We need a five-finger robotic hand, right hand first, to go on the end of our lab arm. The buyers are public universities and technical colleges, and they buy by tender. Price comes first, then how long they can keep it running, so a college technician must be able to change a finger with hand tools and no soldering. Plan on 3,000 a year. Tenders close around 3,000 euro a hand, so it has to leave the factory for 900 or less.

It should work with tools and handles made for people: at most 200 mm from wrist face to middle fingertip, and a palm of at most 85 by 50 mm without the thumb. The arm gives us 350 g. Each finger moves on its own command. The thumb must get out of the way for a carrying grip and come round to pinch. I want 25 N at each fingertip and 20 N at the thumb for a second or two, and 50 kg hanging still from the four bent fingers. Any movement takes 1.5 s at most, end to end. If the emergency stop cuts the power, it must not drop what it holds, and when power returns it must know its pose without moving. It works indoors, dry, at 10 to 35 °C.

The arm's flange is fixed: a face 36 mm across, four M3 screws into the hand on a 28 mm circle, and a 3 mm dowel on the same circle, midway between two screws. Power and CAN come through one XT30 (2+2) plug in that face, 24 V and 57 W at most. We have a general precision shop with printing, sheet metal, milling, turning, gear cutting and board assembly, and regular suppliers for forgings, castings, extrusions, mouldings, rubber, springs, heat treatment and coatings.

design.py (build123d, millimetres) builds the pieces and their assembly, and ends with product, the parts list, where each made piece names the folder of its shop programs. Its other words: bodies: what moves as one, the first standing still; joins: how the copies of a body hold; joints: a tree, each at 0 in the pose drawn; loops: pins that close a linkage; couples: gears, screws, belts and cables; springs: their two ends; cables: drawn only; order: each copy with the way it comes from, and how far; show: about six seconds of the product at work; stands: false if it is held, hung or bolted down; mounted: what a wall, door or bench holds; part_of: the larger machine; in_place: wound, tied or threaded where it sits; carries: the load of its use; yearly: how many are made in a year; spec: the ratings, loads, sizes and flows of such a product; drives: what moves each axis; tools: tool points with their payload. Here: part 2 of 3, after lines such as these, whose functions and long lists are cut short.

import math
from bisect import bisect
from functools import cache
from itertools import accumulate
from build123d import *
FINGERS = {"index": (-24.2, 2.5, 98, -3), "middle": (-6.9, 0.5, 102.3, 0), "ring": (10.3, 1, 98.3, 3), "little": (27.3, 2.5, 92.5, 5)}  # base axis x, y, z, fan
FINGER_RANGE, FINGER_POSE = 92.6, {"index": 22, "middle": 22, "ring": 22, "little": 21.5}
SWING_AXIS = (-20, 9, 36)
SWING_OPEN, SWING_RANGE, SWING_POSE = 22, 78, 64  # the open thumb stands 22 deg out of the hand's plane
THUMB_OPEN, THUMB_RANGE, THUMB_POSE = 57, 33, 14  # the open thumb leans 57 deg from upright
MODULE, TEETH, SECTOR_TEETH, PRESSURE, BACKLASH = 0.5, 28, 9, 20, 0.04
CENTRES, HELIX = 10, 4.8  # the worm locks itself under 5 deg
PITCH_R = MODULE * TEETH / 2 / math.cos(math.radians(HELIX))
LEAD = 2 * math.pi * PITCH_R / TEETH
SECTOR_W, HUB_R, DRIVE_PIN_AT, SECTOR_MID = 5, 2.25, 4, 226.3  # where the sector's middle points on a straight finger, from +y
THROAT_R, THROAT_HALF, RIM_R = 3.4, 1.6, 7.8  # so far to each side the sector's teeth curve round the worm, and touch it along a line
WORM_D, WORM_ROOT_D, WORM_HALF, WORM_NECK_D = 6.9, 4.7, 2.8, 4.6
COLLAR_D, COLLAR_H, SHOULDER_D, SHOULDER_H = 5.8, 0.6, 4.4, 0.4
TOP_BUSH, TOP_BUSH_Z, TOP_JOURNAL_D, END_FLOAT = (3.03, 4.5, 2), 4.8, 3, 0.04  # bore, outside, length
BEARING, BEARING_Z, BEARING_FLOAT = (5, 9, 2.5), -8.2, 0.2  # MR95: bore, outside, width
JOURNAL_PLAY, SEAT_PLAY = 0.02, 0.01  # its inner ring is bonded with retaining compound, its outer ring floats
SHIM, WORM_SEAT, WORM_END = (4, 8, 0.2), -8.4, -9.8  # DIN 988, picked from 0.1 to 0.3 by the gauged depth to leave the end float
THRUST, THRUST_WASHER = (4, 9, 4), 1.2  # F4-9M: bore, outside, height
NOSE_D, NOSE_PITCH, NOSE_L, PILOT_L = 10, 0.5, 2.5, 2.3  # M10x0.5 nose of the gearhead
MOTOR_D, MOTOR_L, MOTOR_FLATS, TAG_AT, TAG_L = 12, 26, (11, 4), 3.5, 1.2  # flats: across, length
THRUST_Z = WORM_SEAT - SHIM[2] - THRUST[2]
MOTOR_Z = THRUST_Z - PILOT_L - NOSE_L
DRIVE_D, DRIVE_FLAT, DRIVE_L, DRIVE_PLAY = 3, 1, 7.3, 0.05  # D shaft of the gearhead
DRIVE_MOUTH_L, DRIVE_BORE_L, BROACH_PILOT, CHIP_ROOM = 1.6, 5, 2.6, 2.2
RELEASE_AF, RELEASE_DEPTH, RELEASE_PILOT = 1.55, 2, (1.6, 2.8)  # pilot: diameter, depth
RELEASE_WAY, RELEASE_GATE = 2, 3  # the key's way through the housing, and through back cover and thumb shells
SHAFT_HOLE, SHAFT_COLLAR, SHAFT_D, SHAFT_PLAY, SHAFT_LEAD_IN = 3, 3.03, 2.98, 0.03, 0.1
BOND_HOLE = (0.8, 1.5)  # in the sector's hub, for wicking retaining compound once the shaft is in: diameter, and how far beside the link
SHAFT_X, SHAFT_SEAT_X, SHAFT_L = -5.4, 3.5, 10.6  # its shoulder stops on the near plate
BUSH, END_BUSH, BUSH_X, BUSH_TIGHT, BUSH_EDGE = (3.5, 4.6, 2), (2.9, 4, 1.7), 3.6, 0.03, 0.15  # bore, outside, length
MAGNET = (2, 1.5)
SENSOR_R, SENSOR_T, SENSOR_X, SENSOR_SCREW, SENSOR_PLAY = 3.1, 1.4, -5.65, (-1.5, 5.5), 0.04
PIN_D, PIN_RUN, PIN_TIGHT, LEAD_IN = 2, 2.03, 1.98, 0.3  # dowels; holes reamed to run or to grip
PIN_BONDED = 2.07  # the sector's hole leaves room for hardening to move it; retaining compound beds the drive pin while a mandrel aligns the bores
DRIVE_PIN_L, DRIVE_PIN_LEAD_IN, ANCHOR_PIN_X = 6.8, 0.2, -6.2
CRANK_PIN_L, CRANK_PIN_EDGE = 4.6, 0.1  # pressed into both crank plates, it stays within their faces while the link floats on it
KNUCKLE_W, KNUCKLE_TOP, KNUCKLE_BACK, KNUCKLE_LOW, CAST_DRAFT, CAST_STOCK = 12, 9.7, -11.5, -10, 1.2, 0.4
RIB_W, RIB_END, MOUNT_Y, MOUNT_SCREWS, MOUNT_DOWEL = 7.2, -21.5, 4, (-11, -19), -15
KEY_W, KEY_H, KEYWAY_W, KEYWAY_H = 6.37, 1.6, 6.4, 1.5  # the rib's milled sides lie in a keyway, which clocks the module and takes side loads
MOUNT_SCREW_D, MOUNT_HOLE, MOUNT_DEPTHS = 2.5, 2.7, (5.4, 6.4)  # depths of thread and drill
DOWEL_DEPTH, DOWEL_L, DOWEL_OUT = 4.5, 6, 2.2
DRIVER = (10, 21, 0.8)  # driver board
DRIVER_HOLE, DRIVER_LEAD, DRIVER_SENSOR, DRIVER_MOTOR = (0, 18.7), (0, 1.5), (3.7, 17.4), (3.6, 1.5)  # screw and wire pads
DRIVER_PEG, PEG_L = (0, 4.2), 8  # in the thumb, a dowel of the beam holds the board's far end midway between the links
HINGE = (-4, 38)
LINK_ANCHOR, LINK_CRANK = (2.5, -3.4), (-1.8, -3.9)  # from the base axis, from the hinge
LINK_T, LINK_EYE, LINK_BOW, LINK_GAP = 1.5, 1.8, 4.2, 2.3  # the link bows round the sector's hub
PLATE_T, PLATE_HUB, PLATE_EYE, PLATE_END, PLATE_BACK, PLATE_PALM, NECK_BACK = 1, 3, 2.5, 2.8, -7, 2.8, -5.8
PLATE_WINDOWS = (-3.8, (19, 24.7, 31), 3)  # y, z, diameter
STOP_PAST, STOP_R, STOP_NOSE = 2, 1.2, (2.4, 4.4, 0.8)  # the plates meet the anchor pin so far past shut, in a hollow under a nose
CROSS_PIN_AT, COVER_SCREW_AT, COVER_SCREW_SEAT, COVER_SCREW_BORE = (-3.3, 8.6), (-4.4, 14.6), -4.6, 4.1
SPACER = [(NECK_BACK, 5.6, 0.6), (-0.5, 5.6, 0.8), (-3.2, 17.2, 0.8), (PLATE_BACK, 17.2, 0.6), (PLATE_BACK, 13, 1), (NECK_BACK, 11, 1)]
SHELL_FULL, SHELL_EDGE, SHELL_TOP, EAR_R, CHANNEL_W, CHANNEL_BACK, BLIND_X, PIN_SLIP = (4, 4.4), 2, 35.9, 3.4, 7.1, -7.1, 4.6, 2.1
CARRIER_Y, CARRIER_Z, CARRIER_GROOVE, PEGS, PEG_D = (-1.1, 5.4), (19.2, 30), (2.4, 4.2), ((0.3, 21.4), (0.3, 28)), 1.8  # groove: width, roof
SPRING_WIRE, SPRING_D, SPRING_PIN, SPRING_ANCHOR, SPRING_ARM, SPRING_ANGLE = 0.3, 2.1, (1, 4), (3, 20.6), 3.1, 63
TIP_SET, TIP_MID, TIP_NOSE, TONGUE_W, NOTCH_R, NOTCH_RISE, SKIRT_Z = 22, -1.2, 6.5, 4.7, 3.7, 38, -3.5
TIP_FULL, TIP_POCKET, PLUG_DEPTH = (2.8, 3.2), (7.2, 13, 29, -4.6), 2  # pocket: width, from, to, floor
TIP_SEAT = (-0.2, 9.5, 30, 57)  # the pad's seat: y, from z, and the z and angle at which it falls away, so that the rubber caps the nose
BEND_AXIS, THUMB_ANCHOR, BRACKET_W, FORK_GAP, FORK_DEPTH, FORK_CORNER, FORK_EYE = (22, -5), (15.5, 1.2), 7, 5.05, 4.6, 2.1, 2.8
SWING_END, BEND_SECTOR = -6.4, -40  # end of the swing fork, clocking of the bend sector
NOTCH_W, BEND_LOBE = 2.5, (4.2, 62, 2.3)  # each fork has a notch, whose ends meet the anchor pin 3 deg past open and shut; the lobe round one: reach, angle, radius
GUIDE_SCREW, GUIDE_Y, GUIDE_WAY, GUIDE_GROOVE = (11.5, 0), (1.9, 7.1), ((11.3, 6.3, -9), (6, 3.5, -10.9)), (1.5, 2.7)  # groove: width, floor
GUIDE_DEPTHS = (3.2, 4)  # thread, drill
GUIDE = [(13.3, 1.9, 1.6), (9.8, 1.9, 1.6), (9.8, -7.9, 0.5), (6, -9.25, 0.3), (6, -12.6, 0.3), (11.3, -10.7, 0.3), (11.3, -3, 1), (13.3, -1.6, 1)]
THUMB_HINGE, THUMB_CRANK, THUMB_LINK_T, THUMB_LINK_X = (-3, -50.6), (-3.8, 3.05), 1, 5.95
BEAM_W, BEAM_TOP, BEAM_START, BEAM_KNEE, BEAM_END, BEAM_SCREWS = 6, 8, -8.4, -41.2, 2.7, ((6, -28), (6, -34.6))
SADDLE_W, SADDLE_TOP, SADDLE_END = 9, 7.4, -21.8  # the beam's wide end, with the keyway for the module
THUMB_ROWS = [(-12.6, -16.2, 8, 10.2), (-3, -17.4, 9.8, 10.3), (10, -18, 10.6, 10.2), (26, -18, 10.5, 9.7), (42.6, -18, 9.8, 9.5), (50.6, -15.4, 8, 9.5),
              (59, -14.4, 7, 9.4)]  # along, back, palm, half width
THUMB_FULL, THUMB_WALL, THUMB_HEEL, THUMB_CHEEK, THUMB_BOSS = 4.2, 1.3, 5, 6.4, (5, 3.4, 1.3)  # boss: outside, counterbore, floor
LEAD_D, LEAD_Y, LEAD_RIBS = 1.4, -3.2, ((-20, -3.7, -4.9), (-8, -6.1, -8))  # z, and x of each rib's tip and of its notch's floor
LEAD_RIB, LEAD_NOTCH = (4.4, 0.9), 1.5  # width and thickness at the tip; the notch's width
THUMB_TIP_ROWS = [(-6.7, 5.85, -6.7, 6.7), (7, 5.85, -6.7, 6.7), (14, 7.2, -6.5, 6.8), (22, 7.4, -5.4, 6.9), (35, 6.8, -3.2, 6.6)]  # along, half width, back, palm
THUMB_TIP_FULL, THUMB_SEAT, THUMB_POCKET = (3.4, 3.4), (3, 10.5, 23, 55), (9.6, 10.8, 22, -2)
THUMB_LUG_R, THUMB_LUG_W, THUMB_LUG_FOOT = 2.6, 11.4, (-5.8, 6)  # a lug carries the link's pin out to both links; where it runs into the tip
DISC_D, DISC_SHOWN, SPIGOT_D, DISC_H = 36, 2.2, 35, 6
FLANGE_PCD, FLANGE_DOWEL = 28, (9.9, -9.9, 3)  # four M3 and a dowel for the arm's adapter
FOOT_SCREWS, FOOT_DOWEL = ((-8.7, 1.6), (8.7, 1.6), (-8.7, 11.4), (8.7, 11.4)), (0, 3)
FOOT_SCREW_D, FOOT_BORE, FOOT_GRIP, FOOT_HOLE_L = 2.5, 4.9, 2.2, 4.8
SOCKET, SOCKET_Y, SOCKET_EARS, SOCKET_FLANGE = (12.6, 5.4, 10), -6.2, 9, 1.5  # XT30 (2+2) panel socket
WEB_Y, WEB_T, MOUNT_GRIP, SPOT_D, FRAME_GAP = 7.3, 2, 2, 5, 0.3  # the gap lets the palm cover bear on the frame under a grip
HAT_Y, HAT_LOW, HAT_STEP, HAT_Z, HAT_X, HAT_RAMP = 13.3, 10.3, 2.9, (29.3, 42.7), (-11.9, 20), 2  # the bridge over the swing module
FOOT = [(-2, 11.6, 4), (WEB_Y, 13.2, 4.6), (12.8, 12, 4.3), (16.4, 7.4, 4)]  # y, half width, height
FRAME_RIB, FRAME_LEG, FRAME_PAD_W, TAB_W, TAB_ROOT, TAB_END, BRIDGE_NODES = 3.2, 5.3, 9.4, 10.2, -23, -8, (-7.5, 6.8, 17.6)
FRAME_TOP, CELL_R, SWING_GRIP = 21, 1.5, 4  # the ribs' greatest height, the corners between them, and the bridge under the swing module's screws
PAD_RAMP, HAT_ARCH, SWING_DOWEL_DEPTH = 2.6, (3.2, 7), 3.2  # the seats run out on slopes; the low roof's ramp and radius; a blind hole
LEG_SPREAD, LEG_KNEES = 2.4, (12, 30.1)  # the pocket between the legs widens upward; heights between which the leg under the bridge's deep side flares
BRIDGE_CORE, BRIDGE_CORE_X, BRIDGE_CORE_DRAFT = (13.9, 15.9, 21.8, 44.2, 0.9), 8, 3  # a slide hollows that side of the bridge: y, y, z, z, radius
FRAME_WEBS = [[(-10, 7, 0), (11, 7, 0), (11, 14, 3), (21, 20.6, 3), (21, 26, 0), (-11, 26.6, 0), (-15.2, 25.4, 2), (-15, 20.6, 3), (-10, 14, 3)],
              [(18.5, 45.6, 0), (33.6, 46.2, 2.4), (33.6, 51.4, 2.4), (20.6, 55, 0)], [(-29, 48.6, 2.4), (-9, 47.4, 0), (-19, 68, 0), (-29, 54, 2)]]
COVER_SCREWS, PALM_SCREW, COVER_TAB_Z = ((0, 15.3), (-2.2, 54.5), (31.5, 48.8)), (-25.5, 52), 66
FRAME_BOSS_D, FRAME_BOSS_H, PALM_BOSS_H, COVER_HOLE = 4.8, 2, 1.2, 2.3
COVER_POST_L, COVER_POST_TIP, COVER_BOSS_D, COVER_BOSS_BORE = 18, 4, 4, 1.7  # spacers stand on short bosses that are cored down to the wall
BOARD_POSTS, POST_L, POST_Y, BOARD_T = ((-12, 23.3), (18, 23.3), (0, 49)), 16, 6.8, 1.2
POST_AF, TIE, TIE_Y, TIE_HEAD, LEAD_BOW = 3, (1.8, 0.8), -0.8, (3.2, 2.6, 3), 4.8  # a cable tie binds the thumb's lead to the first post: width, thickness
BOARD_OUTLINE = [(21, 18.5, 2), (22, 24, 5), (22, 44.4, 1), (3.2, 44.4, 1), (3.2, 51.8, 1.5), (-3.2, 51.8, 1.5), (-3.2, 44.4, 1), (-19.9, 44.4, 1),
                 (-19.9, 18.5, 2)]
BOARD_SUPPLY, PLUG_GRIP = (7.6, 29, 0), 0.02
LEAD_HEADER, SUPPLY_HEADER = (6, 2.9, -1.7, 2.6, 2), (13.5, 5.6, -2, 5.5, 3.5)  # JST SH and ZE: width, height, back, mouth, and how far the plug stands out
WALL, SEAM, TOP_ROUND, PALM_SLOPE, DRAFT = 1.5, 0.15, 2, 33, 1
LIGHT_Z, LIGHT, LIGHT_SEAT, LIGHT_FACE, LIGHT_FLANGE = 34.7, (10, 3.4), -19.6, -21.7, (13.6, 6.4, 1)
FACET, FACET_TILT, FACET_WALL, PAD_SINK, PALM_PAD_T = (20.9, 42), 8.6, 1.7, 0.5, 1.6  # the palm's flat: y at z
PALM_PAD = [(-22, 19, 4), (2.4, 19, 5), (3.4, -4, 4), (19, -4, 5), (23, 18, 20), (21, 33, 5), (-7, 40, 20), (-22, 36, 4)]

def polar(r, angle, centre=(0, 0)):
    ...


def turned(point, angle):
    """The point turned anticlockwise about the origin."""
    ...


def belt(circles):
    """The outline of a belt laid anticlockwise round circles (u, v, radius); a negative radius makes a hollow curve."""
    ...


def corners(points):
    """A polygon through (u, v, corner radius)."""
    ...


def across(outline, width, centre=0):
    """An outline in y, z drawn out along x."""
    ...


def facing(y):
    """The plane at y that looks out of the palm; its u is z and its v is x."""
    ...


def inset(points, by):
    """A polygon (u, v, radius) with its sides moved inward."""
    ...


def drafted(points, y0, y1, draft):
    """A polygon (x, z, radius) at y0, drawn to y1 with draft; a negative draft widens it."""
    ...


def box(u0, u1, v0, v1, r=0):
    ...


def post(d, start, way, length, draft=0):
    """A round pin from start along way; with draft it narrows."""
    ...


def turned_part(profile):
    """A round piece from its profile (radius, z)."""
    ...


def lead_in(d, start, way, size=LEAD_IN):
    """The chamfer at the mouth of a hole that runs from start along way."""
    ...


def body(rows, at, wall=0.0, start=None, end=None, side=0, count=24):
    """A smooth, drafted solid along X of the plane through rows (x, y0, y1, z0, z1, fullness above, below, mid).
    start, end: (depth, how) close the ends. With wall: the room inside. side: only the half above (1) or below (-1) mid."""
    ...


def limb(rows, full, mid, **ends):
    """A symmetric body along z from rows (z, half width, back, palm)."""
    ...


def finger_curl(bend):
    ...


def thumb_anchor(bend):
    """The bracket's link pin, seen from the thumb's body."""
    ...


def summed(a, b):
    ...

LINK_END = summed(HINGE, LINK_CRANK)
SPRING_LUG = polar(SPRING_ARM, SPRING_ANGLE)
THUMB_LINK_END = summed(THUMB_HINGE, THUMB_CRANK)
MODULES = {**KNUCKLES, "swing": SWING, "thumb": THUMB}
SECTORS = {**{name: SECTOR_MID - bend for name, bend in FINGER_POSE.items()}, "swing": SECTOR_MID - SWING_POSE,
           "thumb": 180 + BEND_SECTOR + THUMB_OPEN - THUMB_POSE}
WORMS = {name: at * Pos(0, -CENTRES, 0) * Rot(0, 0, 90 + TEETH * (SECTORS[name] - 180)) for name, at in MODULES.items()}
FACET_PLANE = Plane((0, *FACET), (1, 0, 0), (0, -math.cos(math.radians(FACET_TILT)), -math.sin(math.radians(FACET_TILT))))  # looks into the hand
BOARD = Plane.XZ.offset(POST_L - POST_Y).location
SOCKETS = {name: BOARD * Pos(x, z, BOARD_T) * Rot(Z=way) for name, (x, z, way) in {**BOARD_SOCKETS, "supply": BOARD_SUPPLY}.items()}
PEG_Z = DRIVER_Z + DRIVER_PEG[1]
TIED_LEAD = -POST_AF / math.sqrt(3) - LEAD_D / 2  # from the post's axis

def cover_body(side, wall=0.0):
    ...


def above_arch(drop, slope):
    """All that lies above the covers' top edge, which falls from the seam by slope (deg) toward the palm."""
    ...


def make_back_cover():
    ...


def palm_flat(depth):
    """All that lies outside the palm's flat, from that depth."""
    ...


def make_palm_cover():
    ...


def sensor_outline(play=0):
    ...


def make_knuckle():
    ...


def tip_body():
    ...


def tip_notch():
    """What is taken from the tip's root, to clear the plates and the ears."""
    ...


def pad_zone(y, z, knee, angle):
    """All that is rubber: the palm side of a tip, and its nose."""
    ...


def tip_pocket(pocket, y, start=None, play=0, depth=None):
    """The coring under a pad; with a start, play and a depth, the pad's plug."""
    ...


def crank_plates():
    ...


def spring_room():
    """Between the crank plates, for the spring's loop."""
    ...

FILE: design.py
@cache
def make_fingertip():
    whole, notch, plates = tip_body(), across(tip_notch(), 16), crank_plates()
    cuts = [pad_zone(*TIP_SEAT), tip_pocket(TIP_POCKET, TIP_SEAT[0]), spring_room()]
    with BuildPart() as tip:
        add(whole)
        add(notch, mode=Mode.SUBTRACT)
        add(cuts, mode=Mode.SUBTRACT)  # seat of the pad and coring
        add(plates, mode=Mode.SUBTRACT)  # the crank plates stand in the mould
    return tip.part


def rubber_pad(whole, seat, pocket):
    zone, plug = pad_zone(*seat), tip_pocket(pocket, seat[0], max(seat[1], pocket[1]) + 0.2, 0.05, PLUG_DEPTH)
    with BuildPart() as pad:
        add(whole)
        add(zone, mode=Mode.INTERSECT)
        add(plug)
    return pad.part


@cache
def make_tip_pad():
    return rubber_pad(tip_body(), TIP_SEAT, TIP_POCKET)


# ---------------------------------------------------------------- finger mechanism
def plate_holes():
    """y, z and diameter of the reamed holes: output shaft, drive pin, cross pin, hinge pin."""
    return [(0, 0, SHAFT_HOLE), (*polar(DRIVE_PIN_AT, SECTOR_MID), PIN_TIGHT), (*CROSS_PIN_AT, PIN_TIGHT), (*HINGE, PIN_RUN)]


def plate_piercings():
    """For the shell's screw and the carrier's pegs, and to save weight."""
    y, heights, d = PLATE_WINDOWS
    return [(*COVER_SCREW_AT, PIN_SLIP), *((*at, PEG_D + 0.1) for at in PEGS), *((y, z, d) for z in heights)]


def plate_outline():
    hollow = turned(LINK_ANCHOR, FINGER_RANGE + STOP_PAST - math.degrees((STOP_R - PIN_D / 2) / math.hypot(*LINK_ANCHOR)))
    return belt([(*polar(DRIVE_PIN_AT, SECTOR_MID), PLATE_EYE), (0, 0, PLATE_HUB), (*hollow, -STOP_R), STOP_NOSE, (PLATE_PALM + 3, 8, -3),
                 (PLATE_PALM - 3, 29.5, 3), (*HINGE, PLATE_END), (PLATE_BACK + 1, 13.4, 1), (NECK_BACK - 1, 10.6, -1), (NECK_BACK + 1, 5, 1)])


def flat_piece(outline, thickness, holes):
    with BuildPart() as plate:
        extrude(outline, thickness, dir=(0, 0, 1))
        for u, v, d in holes:
            with Locations((u, v, thickness)):
                Hole(d / 2)
    return plate.part


@cache
def make_load_plate():
    blank = flat_piece(plate_outline(), PLATE_T, [*plate_holes(), *plate_piercings()])
    with BuildPart() as plate:
        add(blank)
        add(lead_in(SHAFT_HOLE, (0, 0, 0), (0, 0, 1), SHAFT_LEAD_IN), mode=Mode.SUBTRACT)
    return plate.part


def finger_link_outline():
    return belt([(*LINK_ANCHOR, LINK_EYE), (0, 0, LINK_BOW + LINK_EYE), (*LINK_END, LINK_EYE), (0, 0, LINK_EYE - LINK_BOW)])


@cache
def make_finger_link():
    return flat_piece(finger_link_outline(), LINK_T, [(*LINK_ANCHOR, PIN_RUN), (*LINK_END, PIN_RUN)])


@cache
def make_crank_pin():
    return ring(0, PIN_D, CRANK_PIN_L, CRANK_PIN_EDGE)


@cache
def make_neck_spacer():
    with BuildPart() as spacer:
        extrude(corners(SPACER), SECTOR_W / 2, dir=(0, 0, 1), both=True)
        with Locations(CROSS_PIN_AT):
            Hole(PIN_SLIP / 2)
        with Locations(COVER_SCREW_AT):
            Hole(0.8)
    return spacer.part


def spring_pins(bend):
    """Where both of the spring's pins stand on a first segment."""
    return SPRING_ANCHOR, summed(HINGE, turned(SPRING_LUG, -TIP_SET - finger_curl(bend)))


def spring_place(bend):
    (y0, z0), (y1, z1) = spring_pins(bend)
    return Plane((0, y0, z0), (1, 0, 0), (0, y1 - y0, z1 - z0)).location * Pos(Z=SPRING_PIN[0] / 2)


SPRING_L = math.dist(*spring_pins(FINGER_POSE["index"])) - SPRING_PIN[0]


@cache
def make_tip_spring():  # its loops go round the pins and aren't drawn
    return ring(SPRING_D - 2 * SPRING_WIRE, SPRING_D, SPRING_L)


# ---------------------------------------------------------------- worm stage
def sector_outline():
    """Rim, hub, and flanks relieved for the link's eye."""
    half, eye = 180 * SECTOR_TEETH / TEETH, turned(LINK_ANCHOR, -SECTOR_MID)
    flanks = belt([(*polar(12, -half), 0), (15, 0, 0), (*polar(12, half), 0), (*polar(5.6, half), 0), (*eye, -LINK_EYE - 0.15), (0, 0, HUB_R),
                   (eye[0], -eye[1], -LINK_EYE - 0.15), (*polar(5.6, -half), 0)])
    with BuildSketch() as outline:
        Circle(RIM_R)
        add(flanks, mode=Mode.INTERSECT)
    return outline.face()


def throat(z):
    """How much shallower the teeth are cut, so far from the sector's middle plane."""
    return THROAT_R - math.sqrt(THROAT_R ** 2 - min(abs(z), THROAT_HALF) ** 2)


def tooth_gap(shift):
    """One involute gap, centred on +x, with the cutter set out by shift."""
    pressure = math.atan(math.tan(math.radians(PRESSURE)) / math.cos(math.radians(HELIX)))
    base, root, top = PITCH_R * math.cos(pressure), PITCH_R - 1.25 * MODULE + shift, PITCH_R + 1.4 * MODULE + shift
    involute = lambda r: math.tan(a := math.acos(min(base / r, 1))) - a
    half = lambda r: math.degrees(((LEAD / 2 + BACKLASH) / 2 - shift * math.tan(pressure)) / PITCH_R - involute(PITCH_R) + involute(r))
    with BuildSketch() as gap:
        with BuildLine():
            for side in (1, -1):
                ThreePointArc(*(polar(r, side * half(r)) for r in (root, (root + top) / 2, top)))
            for r in (root, top):
                Line(polar(r, half(r)), polar(r, -half(r)))
        make_face()
    return gap.face()


@cache
def make_worm_sector():
    twist = math.degrees(math.tan(math.radians(HELIX)) / PITCH_R)  # a millimetre
    outline, end = sector_outline(), SECTOR_W / 2 + 0.05
    stretches = ([-end, -THROAT_HALF], [THROAT_HALF * k / 2 for k in range(-2, 3)], [THROAT_HALF, end])
    cutters = [Solid.make_loft([(Pos(Z=z) * Rot(Z=twist * z) * tooth_gap(throat(z))).outer_wire() for z in levels]) for levels in stretches]
    with BuildPart() as sector:
        extrude(outline, SECTOR_W / 2, dir=(0, 0, 1), both=True)
        Torus(PITCH_R + MODULE + THROAT_R, THROAT_R, rotation=(0, 0, 180), mode=Mode.SUBTRACT)
        for cutter in cutters:
            add([Rot(Z=360 * (k - SECTOR_TEETH / 2) / TEETH) * cutter for k in range(SECTOR_TEETH + 1)], mode=Mode.SUBTRACT)
        Hole(SHAFT_HOLE / 2)
        add(post(BOND_HOLE[0], (0, 0, BOND_HOLE[1]), (-1, 0, 0), HUB_R + 1), mode=Mode.SUBTRACT)
        with Locations((DRIVE_PIN_AT, 0)):
            Hole(PIN_BONDED / 2)
        for x, d, size in ((0, SHAFT_HOLE, LEAD_IN), (DRIVE_PIN_AT, PIN_BONDED, DRIVE_PIN_LEAD_IN)):
            add([lead_in(d, (x, 0, side * SECTOR_W / 2), (0, 0, -side), size) for side in (-1, 1)], mode=Mode.SUBTRACT)
    return sector.part


def worm_profile():
    """Radius and z from the motor end to the top journal."""
    spigot, low, top = (THRUST[0] - JOURNAL_PLAY) / 2, (BEARING[0] - JOURNAL_PLAY) / 2, TOP_JOURNAL_D / 2
    collar, shoulder, end = BEARING_Z + BEARING[2], TOP_BUSH_Z - END_FLOAT, TOP_BUSH_Z + TOP_BUSH[2]
    return [(spigot - 0.1, WORM_END), (spigot, WORM_END + 0.1), (spigot, WORM_SEAT), (low - 0.1, WORM_SEAT), (low, WORM_SEAT + 0.1), (low, collar),
            (COLLAR_D / 2, collar), (COLLAR_D / 2, collar + COLLAR_H),
            (WORM_NECK_D / 2, collar + COLLAR_H), (WORM_NECK_D / 2, -WORM_HALF),
            (WORM_D / 2, -WORM_HALF), (WORM_D / 2, WORM_HALF), (SHOULDER_D / 2, shoulder - SHOULDER_H), (SHOULDER_D / 2, shoulder), (top, shoulder),
            (top, end - 0.3), (top - 0.3, end)]


def groove_width(r):
    """Of the worm's thread, along the axis."""
    return LEAD / 2 + 2 * (r - CENTRES + PITCH_R) * math.tan(math.radians(PRESSURE))


def d_section(play):
    with BuildSketch() as shape:
        Circle(DRIVE_D / 2 + play)
        with Locations((DRIVE_FLAT + play + 1, 0)):
            Rectangle(2, DRIVE_D + 1, mode=Mode.SUBTRACT)
    return shape.face()


@cache
def make_worm():
    profile, root, out = worm_profile(), WORM_ROOT_D / 2, WORM_D / 2 + 0.15
    blank, bore = turned_part([(0, profile[0][1]), *profile, (0, profile[-1][1])]), d_section(DRIVE_PLAY)
    groove = Face(Wire.make_polygon([(r, 0, side * groove_width(r) / 2) for r, side in ((root, -1), (out, -1), (out, 1), (root, 1))]))
    turn = Solid.sweep(groove, Edge.make_helix(LEAD, LEAD, root), is_frenet=True)
    with BuildPart() as worm:
        add(blank)
        for k in range(-3, 3):
            add(Pos(Z=k * LEAD) * turn, mode=Mode.SUBTRACT)
        add(post(DRIVE_D + 2 * DRIVE_PLAY, (0, 0, WORM_END), (0, 0, 1), DRIVE_MOUTH_L), mode=Mode.SUBTRACT)
        extrude(Pos(Z=WORM_END) * bore, DRIVE_BORE_L, dir=(0, 0, 1), mode=Mode.SUBTRACT)
        with Locations(Plane((DRIVE_FLAT + DRIVE_PLAY - BROACH_PILOT / 2, 0, WORM_END), z_dir=(0, 0, -1))):
            Hole(BROACH_PILOT / 2, DRIVE_BORE_L + CHIP_ROOM)  # the broach's pilot hole
        with BuildSketch(Plane.XY.offset(profile[-1][1])):  # the key's socket
            RegularPolygon(RELEASE_AF / 2, 6, major_radius=False)
        extrude(amount=-RELEASE_DEPTH, mode=Mode.SUBTRACT)
        add(post(RELEASE_PILOT[0], (0, 0, profile[-1][1]), (0, 0, -1), RELEASE_PILOT[1]), mode=Mode.SUBTRACT)
    return worm.part


def shaft_profile():
    """Radius and z from the magnet's end: near journal, collar and body, each of these two with its lead-in, far journal."""
    near, collar, seat, far = (BUSH[0] - SHAFT_PLAY) / 2, SHAFT_COLLAR / 2, SHAFT_D / 2, (END_BUSH[0] - SHAFT_PLAY) / 2
    shoulder, step = -SHAFT_SEAT_X - SHAFT_X, SHAFT_SEAT_X - SHAFT_X
    return [(near - 0.15, 0), (near, 0.15), (near, shoulder), (collar, shoulder), (collar, shoulder + PLATE_T), (seat, shoulder + PLATE_T + SHAFT_LEAD_IN),
            (seat, step - 0.2), (far, step), (far, SHAFT_L - 0.2), (far - 0.2, SHAFT_L)]


@cache
def make_output_shaft():
    pocket = MAGNET[0] / 2 + 0.025
    return turned_part([(0, MAGNET[1]), (pocket, MAGNET[1]), (pocket, 0), *shaft_profile(), (0, SHAFT_L)])


def ring(bore, outside, width, edge=0):
    with BuildPart() as part:
        Cylinder(outside / 2, width, align=(Align.CENTER, Align.CENTER, Align.MIN))
        if edge:
            chamfer(part.edges().filter_by(GeomType.CIRCLE), edge)
        if bore:
            Hole(bore / 2)
    return part.part


@cache
def make_bush():
    return ring(*BUSH, BUSH_EDGE)


@cache
def make_end_bush():
    return ring(*END_BUSH, BUSH_EDGE)


@cache
def make_worm_bush():
    return ring(*TOP_BUSH, BUSH_EDGE)


def driver_outline():
    return corners(box(-DRIVER[0] / 2, DRIVER[0] / 2, 0, DRIVER[1], 1))


DRIVER_HOLES = [(*DRIVER_HOLE, 1.8), (*DRIVER_PEG, PIN_SLIP)]


@cache
def make_driver_board():
    return flat_piece(driver_outline(), DRIVER[2], DRIVER_HOLES)


@cache
def make_thumb_driver_board():  # the same bare board, fitted for a lower current
    return flat_piece(driver_outline(), DRIVER[2], DRIVER_HOLES)


# ---------------------------------------------------------------- thumb
SWING_PIN = polar(DRIVE_PIN_AT, SECTOR_MID - 90 + SWING_OPEN)
BEND_PIN = polar(DRIVE_PIN_AT, BEND_SECTOR, BEND_AXIS)
BEND_HUB = [(*BEND_PIN, FORK_EYE), (*polar(*BEND_LOBE[:2], BEND_AXIS), BEND_LOBE[2])]


def bracket_side():
    """Seen along the bend axis: the swing fork's slot, the bend hub and the lug for the links."""
    half, gap, r = BRACKET_W / 2, FORK_GAP / 2, FORK_CORNER
    return belt([(SWING_END, -half, 0), (10.6, -half - 3, -3), *BEND_HUB, (*THUMB_ANCHOR, half - THUMB_ANCHOR[1]), (SWING_END, half, 0),
                 (SWING_END, gap, 0), (FORK_DEPTH - r, gap - r, -r), (FORK_DEPTH - r, r - gap, -r), (SWING_END, -gap, 0)])


def bend_fork():
    """The slot for the bend sector, seen along the swing axis."""
    floor, gap = BEND_AXIS[0] - FORK_DEPTH, FORK_GAP / 2
    return corners([(floor, -gap, FORK_CORNER), (floor + 14, -gap, 0), (floor + 14, gap, 0), (floor, gap, FORK_CORNER)])


def swing_notch():
    """Where the swing module's anchor pin lies in the bracket: open, half way and shut."""
    y, z = LINK_ANCHOR
    return [turned((z, -y), SWING_OPEN + SWING_RANGE * share) for share in (0, 0.5, 1)]


def bend_notch():
    """Where the bend module's anchor pin lies in the bracket: open, half way and shut."""
    y, z = LINK_ANCHOR
    return [summed(BEND_AXIS, turned((-y, -z), THUMB_RANGE * share - THUMB_OPEN)) for share in (0, 0.5, 1)]


@cache
def make_swing_bracket():
    outline, slot, swing = bracket_side(), bend_fork(), Plane.XY
    with BuildPart() as bracket:
        extrude(Plane.XZ * outline, BRACKET_W / 2, both=True)
        extrude(slot, 12, both=True, mode=Mode.SUBTRACT)
        for plane, way in ((swing, swing_notch()), (Plane.XZ, bend_notch())):
            with BuildSketch(plane):
                SlotArc(Edge.make_three_point_arc(*way), NOTCH_W)
            extrude(amount=BRACKET_W, both=True, mode=Mode.SUBTRACT)
        with Locations((*swing_notch()[-1], 0)):  # the swing notch is open to the side
            Box(NOTCH_W, NOTCH_W, 2 * BRACKET_W, align=(Align.CENTER, Align.MAX, Align.CENTER), mode=Mode.SUBTRACT)
        for plane, holes in ((swing, (((0, 0), SHAFT_HOLE), (SWING_PIN, PIN_RUN))),
                             (Plane.XZ, ((BEND_AXIS, SHAFT_HOLE), (BEND_PIN, PIN_RUN), (THUMB_ANCHOR, PIN_RUN)))):
            for at, d in holes:
                with Locations(plane), Locations(at):
                    Hole(d / 2)
                for side in ((-1,) if plane is swing else (-1, 1)):
                    add(lead_in(d, plane.from_local_coords((*at, side * BRACKET_W / 2)), plane.z_dir * -side, SHAFT_LEAD_IN), mode=Mode.SUBTRACT)
        add([post(d, (GUIDE_SCREW[0], BRACKET_W / 2, GUIDE_SCREW[1]), (0, -1, 0), depth) for d, depth in zip((1.6, 1.25), GUIDE_DEPTHS)], mode=Mode.SUBTRACT)
    return bracket.part


def guide_groove():
    (r0, _, z0), (r1, _, z1) = GUIDE_WAY
    slope, half = (z1 - z0) / (r1 - r0), GUIDE_GROOVE[0] / 2 / math.cos(math.atan2(z0 - z1, r0 - r1))
    plan = [(r, z0 + slope * (r - r0) + side * half, 0) for r, side in ((r0 + 1, -1), (r0 + 1, 1), (r1 - 1, 1), (r1 - 1, -1))]
    return drafted(plan, GUIDE_GROOVE[1], GUIDE_Y[1] + 1, -0.5)


@cache
def make_lead_guide():
    """It hangs on the bracket's outer side and hooks under its belly; the thumb's lead lies in the groove."""
    side, belly = BRACKET_W / 2, -BRACKET_W / 2 - 0.15
    under = [(GUIDE[2][0], belly, 0.3), *GUIDE[2:6], (GUIDE[5][0], belly, 0.3)]
    solids, groove = [drafted(GUIDE, side, GUIDE_Y[1], 0.5), drafted(under, side, GUIDE_Y[0], 0.5)], guide_groove()
    with BuildPart() as guide:
        add(solids)
        add(groove, mode=Mode.SUBTRACT)
        with Locations(Plane.XZ), Locations(GUIDE_SCREW):
            Hole(0.9)
    return guide.part


def beam_outline():
    wall = MOUNT_Y - KEYWAY_H
    return belt([(wall, BEAM_START, 0), (wall, SADDLE_END, 0), (MOUNT_Y - 2.5, SADDLE_END - 3, -2.5), (MOUNT_Y - 2.5, BEAM_KNEE + 1, -2.5), (*THUMB_HINGE, BEAM_END),
                 (BEAM_TOP - 5, BEAM_KNEE + 0.2, 5), (BEAM_TOP - 3, SADDLE_END - 4, 3), (SADDLE_TOP + 3, SADDLE_END, -3), (SADDLE_TOP, BEAM_START, 0)])


@cache
def make_thumb_beam():
    outline = beam_outline()
    blank, saddle = across(outline, BEAM_W), across(outline, SADDLE_W) & across(corners(box(-10, 10, SADDLE_END, 0)), SADDLE_W)
    with BuildPart() as beam:
        add([blank, saddle])
        with BuildSketch(facing(MOUNT_Y)), Locations((SADDLE_END, 0)):
            Rectangle(2 * (BEAM_START - SADDLE_END), KEYWAY_W)
        extrude(amount=-KEYWAY_H, mode=Mode.SUBTRACT)
        with Locations(Plane.YZ):
            with Locations(THUMB_HINGE):
                Hole(PIN_TIGHT / 2)
            with Locations(*BEAM_SCREWS):
                Hole(0.8)
        with Locations(facing(MOUNT_Y)):
            with Locations(*((z, 0) for z in MOUNT_SCREWS)):
                Hole(MOUNT_HOLE / 2)
            with Locations((MOUNT_DOWEL, 0)):
                Hole(PIN_RUN / 2)
            with Locations((PEG_Z, 0)):
                Hole(PIN_TIGHT / 2)
        add([lead_in(d, (0, MOUNT_Y, z), (0, 1, 0)) for d, z in ((PIN_RUN, MOUNT_DOWEL), (PIN_TIGHT, PEG_Z))], mode=Mode.SUBTRACT)
        add([lead_in(PIN_TIGHT, (side * BEAM_W / 2, *THUMB_HINGE), (-side, 0, 0)) for side in (-1, 1)], mode=Mode.SUBTRACT)
    return beam.part


def thumb_link_outline():
    return belt([(*thumb_anchor(0), LINK_EYE), (*THUMB_LINK_END, LINK_EYE)])


@cache
def make_thumb_link():
    return flat_piece(thumb_link_outline(), THUMB_LINK_T, [(*thumb_anchor(0), PIN_TIGHT), (*THUMB_LINK_END, PIN_TIGHT)])


@cache
def thumb_body(wall=0.0):
    """The half of the thumb's body that lies toward +x."""
    rows = [(along, back, palm, -half, half, THUMB_FULL, THUMB_FULL, 0) for along, back, palm, half in THUMB_ROWS]
    return body(rows, Plane((0, 0, 0), (0, 0, -1), (1, 0, 0)), wall, start=(THUMB_HEEL, "flat"), side=1, count=30)


def thumb_openings():
    """For the bracket and the links at the root, and for the tip."""
    y, z = THUMB_HINGE
    root = corners([(-5, 14, 0), (3.6, 5, 3), (4.4, -13.5, 2), (14, -15, 0), (14, 14, 0)])
    tip = belt([(-22, z + 0.6, 0), (-22, z - 12, 0), (14, z - 12, 0), (14, z + 6.5, 0), (y + THUMB_CHEEK + 1, z + 5.1, 1), (y, z, -THUMB_CHEEK),
                (y - THUMB_CHEEK - 0.2, z + 0.6, 0)])
    return [across(root, 24), across(tip, 24)]


@cache
def thumb_bosses():
    outside, bore, floor = THUMB_BOSS
    bosses = [post(outside, (BEAM_W / 2, *at), (1, 0, 0), 8, -DRAFT) & thumb_body(THUMB_WALL / 2) for at in BEAM_SCREWS]
    holes = [post(bore, (BEAM_W / 2 + floor, *at), (1, 0, 0), 8, -DRAFT) + post(1.8, (BEAM_W / 2, *at), (1, 0, 0), 2) for at in BEAM_SCREWS]
    return bosses, holes

@cache
def make_thumb_shell_inner():
    outer, room, openings, (bosses, holes) = thumb_body(), thumb_body(THUMB_WALL), thumb_openings(), thumb_bosses()
    with BuildPart() as shell:
        add(outer)
        add(room, mode=Mode.SUBTRACT)
        add(openings, mode=Mode.SUBTRACT)
        add(post(RELEASE_GATE, (0, -CENTRES, KNUCKLE_TOP), (0, 0, 1), 6), mode=Mode.SUBTRACT)  # half of the hole for the worm's key
        add(bosses)
        add(holes, mode=Mode.SUBTRACT)
    return shell.part


def lead_rib(z, tip, floor):
    """A forked rib in the outer shell."""
    (width, thick), root, lean = LEAD_RIB, -max(half for *_, half in THUMB_ROWS), 0.5
    plan = box(LEAD_Y - width / 2, LEAD_Y + width / 2, z - thick / 2, z + thick / 2)
    blade = Solid.make_loft([(Plane.YZ.offset(x) * corners(inset(plan, (x - tip) * math.tan(math.radians(lean))))).outer_wire() for x in (tip, root)], ruled=True)
    notch = belt([(floor + LEAD_NOTCH / 2, LEAD_Y, LEAD_NOTCH / 2), (tip + 1, LEAD_Y - LEAD_NOTCH / 2 - 0.1, 0), (tip + 1, LEAD_Y + LEAD_NOTCH / 2 + 0.1, 0)])
    return (blade & mirror(thumb_body(THUMB_WALL / 2), Plane.YZ)) - Solid.extrude(Pos(Z=z - thick) * notch, (0, 0, 2 * thick))


@cache
def make_thumb_shell_outer():
    inner, ribs = make_thumb_shell_inner(), [lead_rib(*rib) for rib in LEAD_RIBS]
    with BuildPart() as shell:
        mirror(inner, Plane.YZ)
        add(ribs)
    return shell.part


@cache
def thumb_tip_body():
    return limb(THUMB_TIP_ROWS, THUMB_TIP_FULL, 0, start=(-THUMB_TIP_ROWS[0][0], "y"), end=(8.5, "dome"), count=34)


def beam_slot():
    profile = belt([(-1.5, -9, 0), (9, -9, 0), (9, 8.4, 0), (-2.1, 7, 1), (0, 0, BEAM_END + 0.4), (-1.5, -2.9, 0)])
    return across(profile, 10) & drafted(box(-BEAM_W / 2 - 0.08, BEAM_W / 2 + 0.08, -10, 10), -3.2, 10, -0.6)


def thumb_lug():
    """The eye round the link's pin, drafted toward the tip's back."""
    outline = belt([(THUMB_CRANK[0], -THUMB_CRANK[1], THUMB_LUG_R), *((0, z, 0) for z in THUMB_LUG_FOOT)])
    return across(outline, THUMB_LUG_W + 1) & drafted(box(-THUMB_LUG_W / 2, THUMB_LUG_W / 2, -10, 10), 0, -10, DRAFT)


@cache
def thumb_tip_moulding():
    whole, lug, cuts = thumb_tip_body(), thumb_lug(), [pad_zone(*THUMB_SEAT), tip_pocket(THUMB_POCKET, THUMB_SEAT[0]), beam_slot()]
    with BuildPart() as tip:
        add(whole)
        add(lug)
        add(cuts, mode=Mode.SUBTRACT)
    return tip.part


@cache
def make_thumb_tip():
    with BuildPart() as tip:
        add(thumb_tip_moulding())
        with BuildSketch(Plane.YZ), Locations((0, 0), (THUMB_CRANK[0], -THUMB_CRANK[1])):
            Circle(PIN_RUN / 2)
        extrude(amount=8, both=True, mode=Mode.SUBTRACT)
    return tip.part


@cache
def make_thumb_pad():
    return rubber_pad(thumb_tip_body(), THUMB_SEAT, THUMB_POCKET)


# ---------------------------------------------------------------- frame and wrist
def mount(name, x, z):
    """A point of a module's mounting face, in the hand."""
    return (MODULES[name] * Pos(x, MOUNT_Y, z)).position


MOUNTED = [*FINGERS, "swing"]


def grip(name):
    """The frame's thickness under the heads of a module's screws."""
    return SWING_GRIP if name == "swing" else MOUNT_GRIP


def in_plan(name, points):
    """A module's points (x, z, radius) in the frame's plan."""
    return [(p.X, p.Z, r) for x, z, r in points for p in [mount(name, x, z)]]


def frame_outline():
    """The truss: two legs on the foot, the bridge over the swing module, and a tab for each finger."""
    half, leg, (left, right), low = TAB_W / 2, FRAME_LEG + FRAME_RIB / 2, HAT_X, HAT_Z[0] - HAT_RAMP - FRAME_RIB
    tabs = [p for name in reversed(FINGERS) for p in in_plan(name, [(half, RIB_END, 1.5), (half - 0.3, TAB_END, 2), (0.3 - half, TAB_END, 2), (-half, RIB_END, 1.5)])]
    tabs = [*in_plan("little", [(0.8, -30.5, 6), (half, -24, 3)]), *tabs[1:-1], *in_plan("index", [(-half, -24, 3), (0.2, -31, 6)])]
    return [(-leg, DISC_H + 1, 0), (leg + 0.4, DISC_H + 1, 0), (leg + 0.4, LEG_KNEES[0], 2), (right, LEG_KNEES[1], 8), (right, 47, 8), *tabs, (left, 49.6, 3),
            (left, low + 3, 3), (-leg - 0.6, 16, 5)]


def frame_cells():
    """The cells between the truss's ribs: those that are open, and those that keep their web."""
    index, middle, ring_finger, little = (in_plan(name, [(0, TAB_ROOT, 0)])[0] for name in FINGERS)
    top, low = HAT_Z[1] + HAT_RAMP + FRAME_RIB / 2, HAT_Z[0] - HAT_RAMP - FRAME_RIB / 2
    a, b, c = ((x, top, 0) for x in BRIDGE_NODES)
    legs = [(-FRAME_LEG - LEG_SPREAD, low + 0.6, 0), (-FRAME_LEG + 0.4, 8, 0), (FRAME_LEG - 0.4, 8, 0), (FRAME_LEG, low + 0.6, 0)]
    pocket = lambda cell: [(x, z, CELL_R) for x, z, _ in inset(cell, FRAME_RIB / 2)]
    return [pocket(cell) for cell in ([index, a, middle], [middle, b, ring_finger], [ring_finger, b, c], [ring_finger, c, little])], [pocket(cell)
            for cell in ([middle, a, b], legs)]


def frame_tunnel():
    """The room for the swing module under the bridge: low over its driver board, and high over its rib."""
    def room(roof, ramp, radius):
        low, high = HAT_Z[0] - HAT_RAMP, HAT_Z[1] + HAT_RAMP
        return corners([(0, low, 0), (WEB_Y, low, 0), (roof, low + ramp, radius), (roof, high - ramp, radius), (WEB_Y, high, 0), (0, high, 0)])
    return [across(room(HAT_LOW, *HAT_ARCH), 200), across(room(HAT_Y, HAT_ARCH[0], 3), 100, HAT_STEP - 50)]


def bridge_core(length=20):
    """The hollow in the bridge, which widens toward its open side."""
    plans = ((x, inset(box(*BRIDGE_CORE), -x * math.tan(math.radians(BRIDGE_CORE_DRAFT)))) for x in (0, length))
    return Solid.make_loft([(Plane.YZ.offset(BRIDGE_CORE_X + x) * corners(plan)).outer_wire() for x, plan in plans], ruled=True)


def keyway(name, width=KEYWAY_W):
    """The plan of the way for a module's rib."""
    return in_plan(name, box(-width / 2, width / 2, RIB_END - 1.3, -4, 2.1))


def frame_pad(name, stock=0):
    """The seat of a module's rib between two walls, with draft from the web."""
    half, seat = FRAME_PAD_W / 2, mount(name, 0, 0).Y
    plan = lambda end, less: in_plan(name, [(less - half, end, 1), (half - less, end, 1), (half - less, TAB_END - 0.05 - less, 2), (less - half, TAB_END - 0.05 - less, 2)])
    root, top = (HAT_Y if name == "swing" else WEB_Y) + 0.5, seat - KEYWAY_H
    levels = ((root, plan(RIB_END - PAD_RAMP, 0)), (top, plan(RIB_END + 0.5, (root - top) * math.tan(math.radians(2)))))
    pad = Solid.make_loft([(Plane.XZ.offset(-y) * corners(points)).outer_wire() for y, points in levels], ruled=True)
    return pad - drafted(keyway(name, KEYWAY_W - 2 * stock), seat - stock, seat - KEYWAY_H - 1, -2) if stock else pad


@cache
def frame_truss():
    """Its ribs stand as high as the palm cover allows."""
    floor = WEB_Y + WEB_T
    room = cover_body(1, WALL + FRAME_GAP + 0.1) - above_arch(WALL + 1.1, PALM_SLOPE) - palm_flat(FACET_WALL + FRAME_GAP)
    ceiling, (windows, pockets) = Solid.make_box(100, 20, 110, Plane((-50, floor, 0))) - room, frame_cells()
    slots = [in_plan(name, box(-SPOT_D / 2 - 0.1, SPOT_D / 2 + 0.1, RIB_END - 0.2, 0, 2.4)) for name in FINGERS]
    with BuildPart() as truss:
        add(drafted(frame_outline(), WEB_Y, FRAME_TOP, 1.5))
        add(ceiling, mode=Mode.SUBTRACT)
        add([drafted(cell, WEB_Y, FRAME_TOP, -2.5) for cell in windows], mode=Mode.SUBTRACT)
        add([drafted(cell, floor, FRAME_TOP, -2.5) for cell in (*pockets, *slots)], mode=Mode.SUBTRACT)
        add(bridge_core(), mode=Mode.SUBTRACT)
        add([drafted(web, WEB_Y, floor, 1.5) for web in FRAME_WEBS])
        add(frame_tunnel(), mode=Mode.SUBTRACT)
        add(drafted(box(-30, mount("swing", 0, MOUNT_SCREWS[0]).X + 2.7, SWING_AXIS[2] - 2.7, SWING_AXIS[2] + 2.7, 2.5), HAT_Y + SWING_GRIP, FRAME_TOP, -3),
            mode=Mode.SUBTRACT)  # the well of the swing module's outer screw is open to the side
    return truss.part


@cache
def frame_casting(stock=0):
    """The frame as cast; stock stands on the faces that are milled."""
    sole = lambda y: DISC_H - stock * (1.5 - abs(y - WEB_Y) / 19)
    foot = Solid.make_loft([(Plane.XZ.offset(-y) * corners(box(-half, half, sole(y), DISC_H + high))).outer_wire() for y, half, high in FOOT], ruled=True)
    gusset = corners([(-1.4, 9, 0), (WEB_Y + 1, 9, 0), (WEB_Y + 1, 26.4, 0), (WEB_Y - 2.2, 25, 0)])
    gussets = [across(gusset, 5, x) & drafted(box(x - 1.5, x + 1.5, 5, 30), WEB_Y + 1, -2, 2) for x in (-FRAME_LEG, FRAME_LEG)]
    truss = frame_truss()
    with BuildPart() as frame:
        add(truss)
        add([foot, *gussets])
        add([frame_pad(name, stock) for name in MOUNTED])
        for x, z in BOARD_POSTS:
            add([post(FRAME_BOSS_D, (x, WEB_Y + 1, z), (0, way, 0), length, 3) for way, length in ((-1, WEB_Y + 1 - POST_Y + stock), (1, FRAME_BOSS_H + 1))])
        add(post(FRAME_BOSS_D, (PALM_SCREW[0], WEB_Y + 1, PALM_SCREW[1]), (0, -1, 0), PALM_BOSS_H + 1, 3))
    return frame.part


@cache
def make_frame():
    casting = frame_casting()
    with BuildPart() as frame:
        add(casting)
        for name in MOUNTED:
            extrude(Plane.XZ.offset(-mount(name, 0, 0).Y) * corners(keyway(name)), KEYWAY_H + 2, dir=(0, -1, 0), mode=Mode.SUBTRACT)
            with Locations(MODULES[name] * facing(MOUNT_Y + grip(name)).location), Locations(*((z, 0) for z in MOUNT_SCREWS)):
                Cylinder(MOUNT_HOLE / 2, 10, mode=Mode.SUBTRACT)
                Cylinder(SPOT_D / 2, 4, align=(Align.CENTER, Align.CENTER, Align.MIN), mode=Mode.SUBTRACT)
            mouth, depth = mount(name, 0, MOUNT_DOWEL), SWING_DOWEL_DEPTH if name == "swing" else DOWEL_L
            add([post(PIN_RUN, mouth, (0, 1, 0), depth), lead_in(PIN_RUN, mouth, (0, 1, 0))], mode=Mode.SUBTRACT)
        with BuildSketch(Plane.XZ):
            with Locations(*BOARD_POSTS, PALM_SCREW):
                Circle(1)
            with Locations(*COVER_SCREWS):
                Circle(COVER_HOLE / 2)
        extrude(amount=-16, mode=Mode.SUBTRACT)
        with BuildSketch(Plane.XY.offset(DISC_H)), Locations(*FOOT_SCREWS):
            Circle(FOOT_SCREW_D / 2)
        extrude(amount=FOOT_HOLE_L, mode=Mode.SUBTRACT)
        add([post(PIN_TIGHT, (*FOOT_DOWEL, DISC_H), (0, 0, 1), FOOT_HOLE_L), lead_in(PIN_TIGHT, (*FOOT_DOWEL, DISC_H), (0, 0, 1))], mode=Mode.SUBTRACT)
    return frame.part


def disc_profile():
    big, small = DISC_D / 2, SPIGOT_D / 2
    return [(big - 0.3, 0), (big, 0.3), (big, DISC_SHOWN), (small, DISC_SHOWN), (small, DISC_H - 0.4), (small - 0.4, DISC_H)]


def socket_opening():
    return corners(box(-SOCKET[0] / 2 - 0.2, SOCKET[0] / 2 + 0.2, SOCKET_Y - SOCKET[1] / 2 - 0.2, SOCKET_Y + SOCKET[1] / 2 + 0.2, 1.7))


FLANGE_HOLES = [polar(FLANGE_PCD / 2, 90 * k) for k in range(4)]
SOCKET_SCREWS = [(side * SOCKET_EARS, SOCKET_Y) for side in (-1, 1)]


@cache
def make_wrist_disc():
    blank, opening = turned_part([(0, 0), *disc_profile(), (0, DISC_H)]), socket_opening()
    with BuildPart() as disc:
        add(blank)
        extrude(opening, DISC_H, dir=(0, 0, 1), mode=Mode.SUBTRACT)
        with BuildSketch():
            for places, d in ((FLANGE_HOLES, 3), (SOCKET_SCREWS, 2), (FOOT_SCREWS, FOOT_SCREW_D + 0.2), ([FOOT_DOWEL], PIN_RUN),
                              ([FLANGE_DOWEL[:2]], FLANGE_DOWEL[2])):
                with Locations(*places):
                    Circle(d / 2)
        extrude(amount=DISC_H, mode=Mode.SUBTRACT)
        with BuildSketch(), Locations(*FOOT_SCREWS):
            Circle(FOOT_BORE / 2)
        extrude(amount=DISC_H - FOOT_GRIP, mode=Mode.SUBTRACT)
        add(lead_in(FLANGE_DOWEL[2], (*FLANGE_DOWEL[:2], 0), (0, 0, 1)), mode=Mode.SUBTRACT)
    return disc.part


@cache
def make_main_board():
    return flat_piece(corners(BOARD_OUTLINE), BOARD_T, [(*at, 2.2) for at in BOARD_POSTS])


@cache
def make_light_window():
    with BuildPart() as window:
        with BuildSketch():  # the flange lies inside the cover
            SlotOverall(*LIGHT_FLANGE[:2])
        extrude(amount=-LIGHT_FLANGE[2])
        with BuildSketch():
            SlotOverall(LIGHT[0] - 0.2, LIGHT[1] - 0.2)
        extrude(amount=LIGHT_SEAT - LIGHT_FACE)
        fillet(window.edges().group_by(Axis.Z)[-1], 0.4)
    return window.part


@cache
def make_palm_pad():
    outline = corners(PALM_PAD)
    with BuildPart() as pad:
        with BuildSketch():
            add(outline)
            offset(amount=-0.1)
        extrude(amount=-PALM_PAD_T)
        fillet(pad.edges().group_by(Axis.Z)[0], 0.6)
        with BuildSketch(Plane.YZ), Locations((18, -PALM_PAD_T - 0.3)), GridLocations(3, 0, 14, 1):
            Circle(0.7)
        extrude(amount=30, both=True, mode=Mode.SUBTRACT)
    return pad.part


# ---------------------------------------------------------------- bought parts
@cache
def screw(d, length, head):
    """ISO 7045 "pan", ISO 4762 "cap", ISO 7380 "button", or a pan-head "tapping" screw."""
    r = d / 2
    tip = [(0, -length), (0.2 * r, -length), (r, 0.8 * d - length)] if head == "tapping" else [(0, -length), (0.75 * r, -length), (r, 0.12 * d - length)]
    wide, high = {"tapping": (0.95 * d, 0.83 * d), "cap": (0.9 * d, d), "button": (0.94 * d, 0.56 * d)}.get(head, (d, 0.8 * d))
    crown = {"cap": [(wide, 0.9 * high), (wide - 0.1 * d, high)], "button": [(wide, 0.15 * high), (0.91 * wide, 0.4 * high), (0.4 * wide, high)]}
    top = [(r, 0), (wide, 0), *crown.get(head, [(wide, 0.45 * high), (0.62 * wide, high)]), (0, high)]
    blank = turned_part(tip + top)
    with BuildPart() as part:
        add(blank)
        with BuildSketch(Plane.XY.offset(top[-1][1])):
            if head in ("button", "cap"):
                RegularPolygon((0.46 if head == "cap" else 0.35) * d, 6)
            else:
                Rectangle(d, 0.22 * d)
                Rectangle(0.22 * d, d)
        extrude(amount=-0.45 * d, mode=Mode.SUBTRACT)
    return part.part


@cache
def dowel(length, edge=0.2):
    return ring(0, PIN_D, length, edge)


@cache
def bearing(bore, outside, width):
    """Inner and outer ring."""
    split = bore + 0.33 * (outside - bore)
    return ring(bore, split, width), ring(split + 0.1, outside, width, 0.1)


@cache
def thrust_bearing(bore, outside, height):
    """The shaft washer, and the housing washer with the balls."""
    return ring(bore, outside - 0.2, THRUST_WASHER, 0.1), ring(bore + 0.2, outside, height - THRUST_WASHER, 0.1)


@cache
def make_gearmotor():
    """Coreless motor with its planetary gearhead; z = 0 is the face behind the nose."""
    r, pilot, end, (flats, length) = MOTOR_D / 2, (BEARING[1] - JOURNAL_PLAY) / 2, NOSE_L + PILOT_L, MOTOR_FLATS
    case = turned_part([(0, -MOTOR_L), (r - 0.4, -MOTOR_L), (r, 0.4 - MOTOR_L), (r, -12.3), (r - 0.2, -12), (r, -11.7), (r, 0), (NOSE_D / 2, 0),
                        (NOSE_D / 2, NOSE_L - 0.3), (NOSE_D / 2 - 0.3, NOSE_L), (pilot, NOSE_L), (pilot, end - 0.2), (pilot - 0.2, end),
                        (DRIVE_D / 2 + 0.02, end), (DRIVE_D / 2 + 0.02, -3), (0, -3)])
    with BuildPart() as motor:
        add(case)
        with Locations(*((0, side * (flats / 2 + 1), RIB_END - MOTOR_Z - 5 - length / 2) for side in (-1, 1))):
            Box(MOTOR_D, 2, length, mode=Mode.SUBTRACT)
        with Locations((-TAG_AT, 0, -MOTOR_L - TAG_L / 2), (TAG_AT, 0, -MOTOR_L - TAG_L / 2)):
            Box(0.3, 1.4, TAG_L)
    return motor.part


@cache
def make_gearmotor_shaft():
    flat = d_section(0)
    with BuildPart() as shaft:
        with Locations((0, 0, -2.95)):
            Cylinder(DRIVE_D / 2, NOSE_L + PILOT_L + 3.5, align=(Align.CENTER, Align.CENTER, Align.MIN))
        extrude(Pos(Z=NOSE_L + PILOT_L) * flat, DRIVE_L, dir=(0, 0, 1))
    return shaft.part


@cache
def make_angle_sensor():
    return flat_piece(sensor_outline(), SENSOR_T, [(*SENSOR_SCREW, 1.8)])


@cache
def hexagon_spacer(length, tip):
    with BuildPart() as spacer:
        with BuildSketch():
            RegularPolygon(POST_AF / 2, 6, major_radius=False)
        extrude(amount=length)
        Cylinder(1, tip, align=(Align.CENTER, Align.CENTER, Align.MAX))
        with Locations((0, 0, length)):
            Hole(1, 5.5)
    return spacer.part


@cache
def make_cable_tie():
    """Drawn tight round a post on its z and the lead beside it."""
    (width, thick), corner = TIE, POST_AF / math.sqrt(3)
    loop = lambda more: belt([(0, 0, corner + more), (TIED_LEAD, 0, LEAD_D / 2 + more)])
    with BuildPart() as tie:
        extrude(loop(thick), width, dir=(0, 0, 1))
        with Locations((0, corner + thick / 2, width / 2)):
            Box(*TIE_HEAD, align=(Align.CENTER, Align.MIN, Align.CENTER))
        extrude(loop(-0.01), width, dir=(0, 0, 1), mode=Mode.SUBTRACT)
    return tie.part


@cache
def make_wrist_socket():
    """z = 0 is the underside of its flange."""
    width, depth, height = SOCKET
    with BuildPart() as socket:
        with BuildSketch(Plane.XY.offset(0.3 - DISC_H)):
            RectangleRounded(width, depth, 1.6)
        extrude(amount=height)
        with BuildSketch():
            SlotCenterToCenter(2 * SOCKET_EARS, 4.4)
            with Locations((-SOCKET_EARS, 0), (SOCKET_EARS, 0)):
                Circle(1.1, mode=Mode.SUBTRACT)
        extrude(amount=SOCKET_FLANGE)
        with BuildSketch(Plane.XY.offset(0.3 - DISC_H)):
            with Locations((-3.8, 0), (1.2, 0)):
                Circle(1)
            with Locations((4.6, -1), (4.6, 1)):
                Circle(0.4)
        extrude(amount=4, mode=Mode.SUBTRACT)
    return socket.part


def plug_nose(width, height, back, mouth, grip=0):
    """What goes into a header; its rib keys it."""
    with BuildPart() as nose:
        with BuildSketch(Plane.XZ.offset(mouth)), Locations((0, height / 2)):
            Rectangle(width - 1.4 + grip, height - 1 + grip)
            with Locations((0.3 - width / 2 + 0.4, 0.25 * height - 0.25)):
                Rectangle(0.6, 0.2 * height)
        extrude(amount=back - mouth + 1.2)
    return nose.part


@cache
def header(width, height, back, mouth, _):
    """A side-entry header that stands on z = 0 and opens toward -y."""
    room = plug_nose(width, height, back, mouth)
    with BuildPart() as shroud:
        with Locations((0, -back, 0)):
            Box(width, mouth - back, height, align=(Align.CENTER, Align.MAX, Align.MIN))
        add(room, mode=Mode.SUBTRACT)
    return shroud.part


@cache
def plug(width, height, back, mouth, out):
    """The header's plug, where it lies in it."""
    nose = plug_nose(width, height, back, mouth, PLUG_GRIP)
    with BuildPart() as housing:
        add(nose)
        with Locations((0, -mouth, height / 2)):
            Box(width - 0.6, out, height - 0.2, align=(Align.CENTER, Align.MAX, Align.CENTER))
    return housing.part


# ---------------------------------------------------------------- assembly
def along_x(x, at=(0, 0), way=1):
    """Stands a piece's z along +x or -x, from x, at y and z."""
    return Plane((x, *at), (0, 1, 0), (way, 0, 0)).location


def along_y(x, y, z, way=1):
    return Plane((x, y, z), (1, 0, 0), (0, way, 0)).location


MOTORS = {name: at * Pos(0, -CENTRES, 0) for name, at in MODULES.items()}
WHEELS = {name: at * Rot(SECTORS[name], 0, 0) for name, at in MODULES.items()}

if __name__ == "__main__":
    (inner, outer), (race, seat), magnet = bearing(*BEARING), thrust_bearing(*THRUST), ring(0, *MAGNET)
    shim, spring_pin = ring(*SHIM), ring(0, *SPRING_PIN, 0.1)
    assembly = Compound(children=[
        Pos() * make_wrist_disc(),  # Wrist disc-1
        Pos() * make_frame(),  # Frame-1
        Pos() * make_back_cover(),  # Back cover-1
        Pos() * make_palm_cover(),  # Palm cover-1
        along_y(0, LIGHT_SEAT, LIGHT_Z, -1) * make_light_window(),  # Light window-1
        FACET_PLANE.offset(PAD_SINK).location * make_palm_pad(),  # Palm pad-1
        BOARD * make_main_board(),  # Main board-1
        *[along_y(x, POST_Y, z, -1) * hexagon_spacer(POST_L, 3) for x, z in BOARD_POSTS],  # Board post
        along_y(BOARD_POSTS[0][0], TIE_Y, BOARD_POSTS[0][1]) * make_cable_tie(),  # Cable tie-1
        *[along_y(x, POST_Y - POST_L - BOARD_T, z, -1) * screw(2, 4, "pan") for x, z in BOARD_POSTS],  # Board screw
        *[SOCKETS[name] * header(*LEAD_HEADER) for name in MODULES],  # Lead header
        *[SOCKETS[name] * plug(*LEAD_HEADER) for name in MODULES],  # Lead plug
        SOCKETS["supply"] * header(*SUPPLY_HEADER),  # Supply header-1
        SOCKETS["supply"] * plug(*SUPPLY_HEADER),  # Supply plug-1
        Pos(0, SOCKET_Y, DISC_H) * make_wrist_socket(),  # Wrist socket-1
        *[Pos(*at, DISC_H + SOCKET_FLANGE) * screw(2, 4, "pan") for at in SOCKET_SCREWS],  # Socket screw
        *[Pos(*at, DISC_H - FOOT_GRIP) * Rot(180, 0, 0) * screw(FOOT_SCREW_D, 6, "cap") for at in FOOT_SCREWS],  # Foot screw
        Pos(*FOOT_DOWEL, DISC_H - DOWEL_OUT) * dowel(DOWEL_L),  # Foot dowel-1
        *[along_y(x, WEB_Y - COVER_POST_L, z) * hexagon_spacer(COVER_POST_L, COVER_POST_TIP) for x, z in COVER_SCREWS],  # Cover post
        *[along_y(x, WEB_Y + WEB_T + 1.5, z) * screw(2, 8, "pan") for x, z in COVER_SCREWS],  # Cover screw
        along_y(PALM_SCREW[0], WEB_Y + WEB_T + 1.5, PALM_SCREW[1]) * screw(2, 4, "pan"),  # Palm screw-1
        *[at * make_knuckle() for at in MODULES.values()],  # Knuckle
        *[at * along_x(-BUSH_X, way=-1) * make_bush() for at in MODULES.values()],  # Bush
        *[at * along_x(BUSH_X) * make_end_bush() for at in MODULES.values()],  # End bush
        *[at * Pos(Z=TOP_BUSH_Z) * make_worm_bush() for at in MOTORS.values()],  # Worm bush
        *[MOTORS[name] * Pos(Z=MOTOR_Z) * make_gearmotor() for name in MOUNTED],  # Gearmotor
        *[WORMS[name] * Pos(Z=MOTOR_Z) * make_gearmotor_shaft() for name in MOUNTED],  # Gearmotor shaft
        MOTORS["thumb"] * Pos(Z=MOTOR_Z) * make_gearmotor(),  # Thumb gearmotor-1
        WORMS["thumb"] * Pos(Z=MOTOR_Z) * make_gearmotor_shaft(),  # Thumb gearmotor shaft-1
        *[at * Pos(Z=THRUST_Z) * seat for at in MOTORS.values()],  # Thrust bearing seat
        *[at * Pos(Z=THRUST_Z + THRUST[2] - THRUST_WASHER) * race for at in WORMS.values()],  # Thrust bearing race
        *[at * Pos(Z=WORM_SEAT - SHIM[2]) * shim for at in WORMS.values()],  # Shim
        *[at * make_worm() for at in WORMS.values()],  # Worm
        *[at * Pos(Z=BEARING_Z) * inner for at in WORMS.values()],  # Bearing inner
        *[at * Pos(Z=BEARING_Z) * outer for at in MOTORS.values()],  # Bearing outer
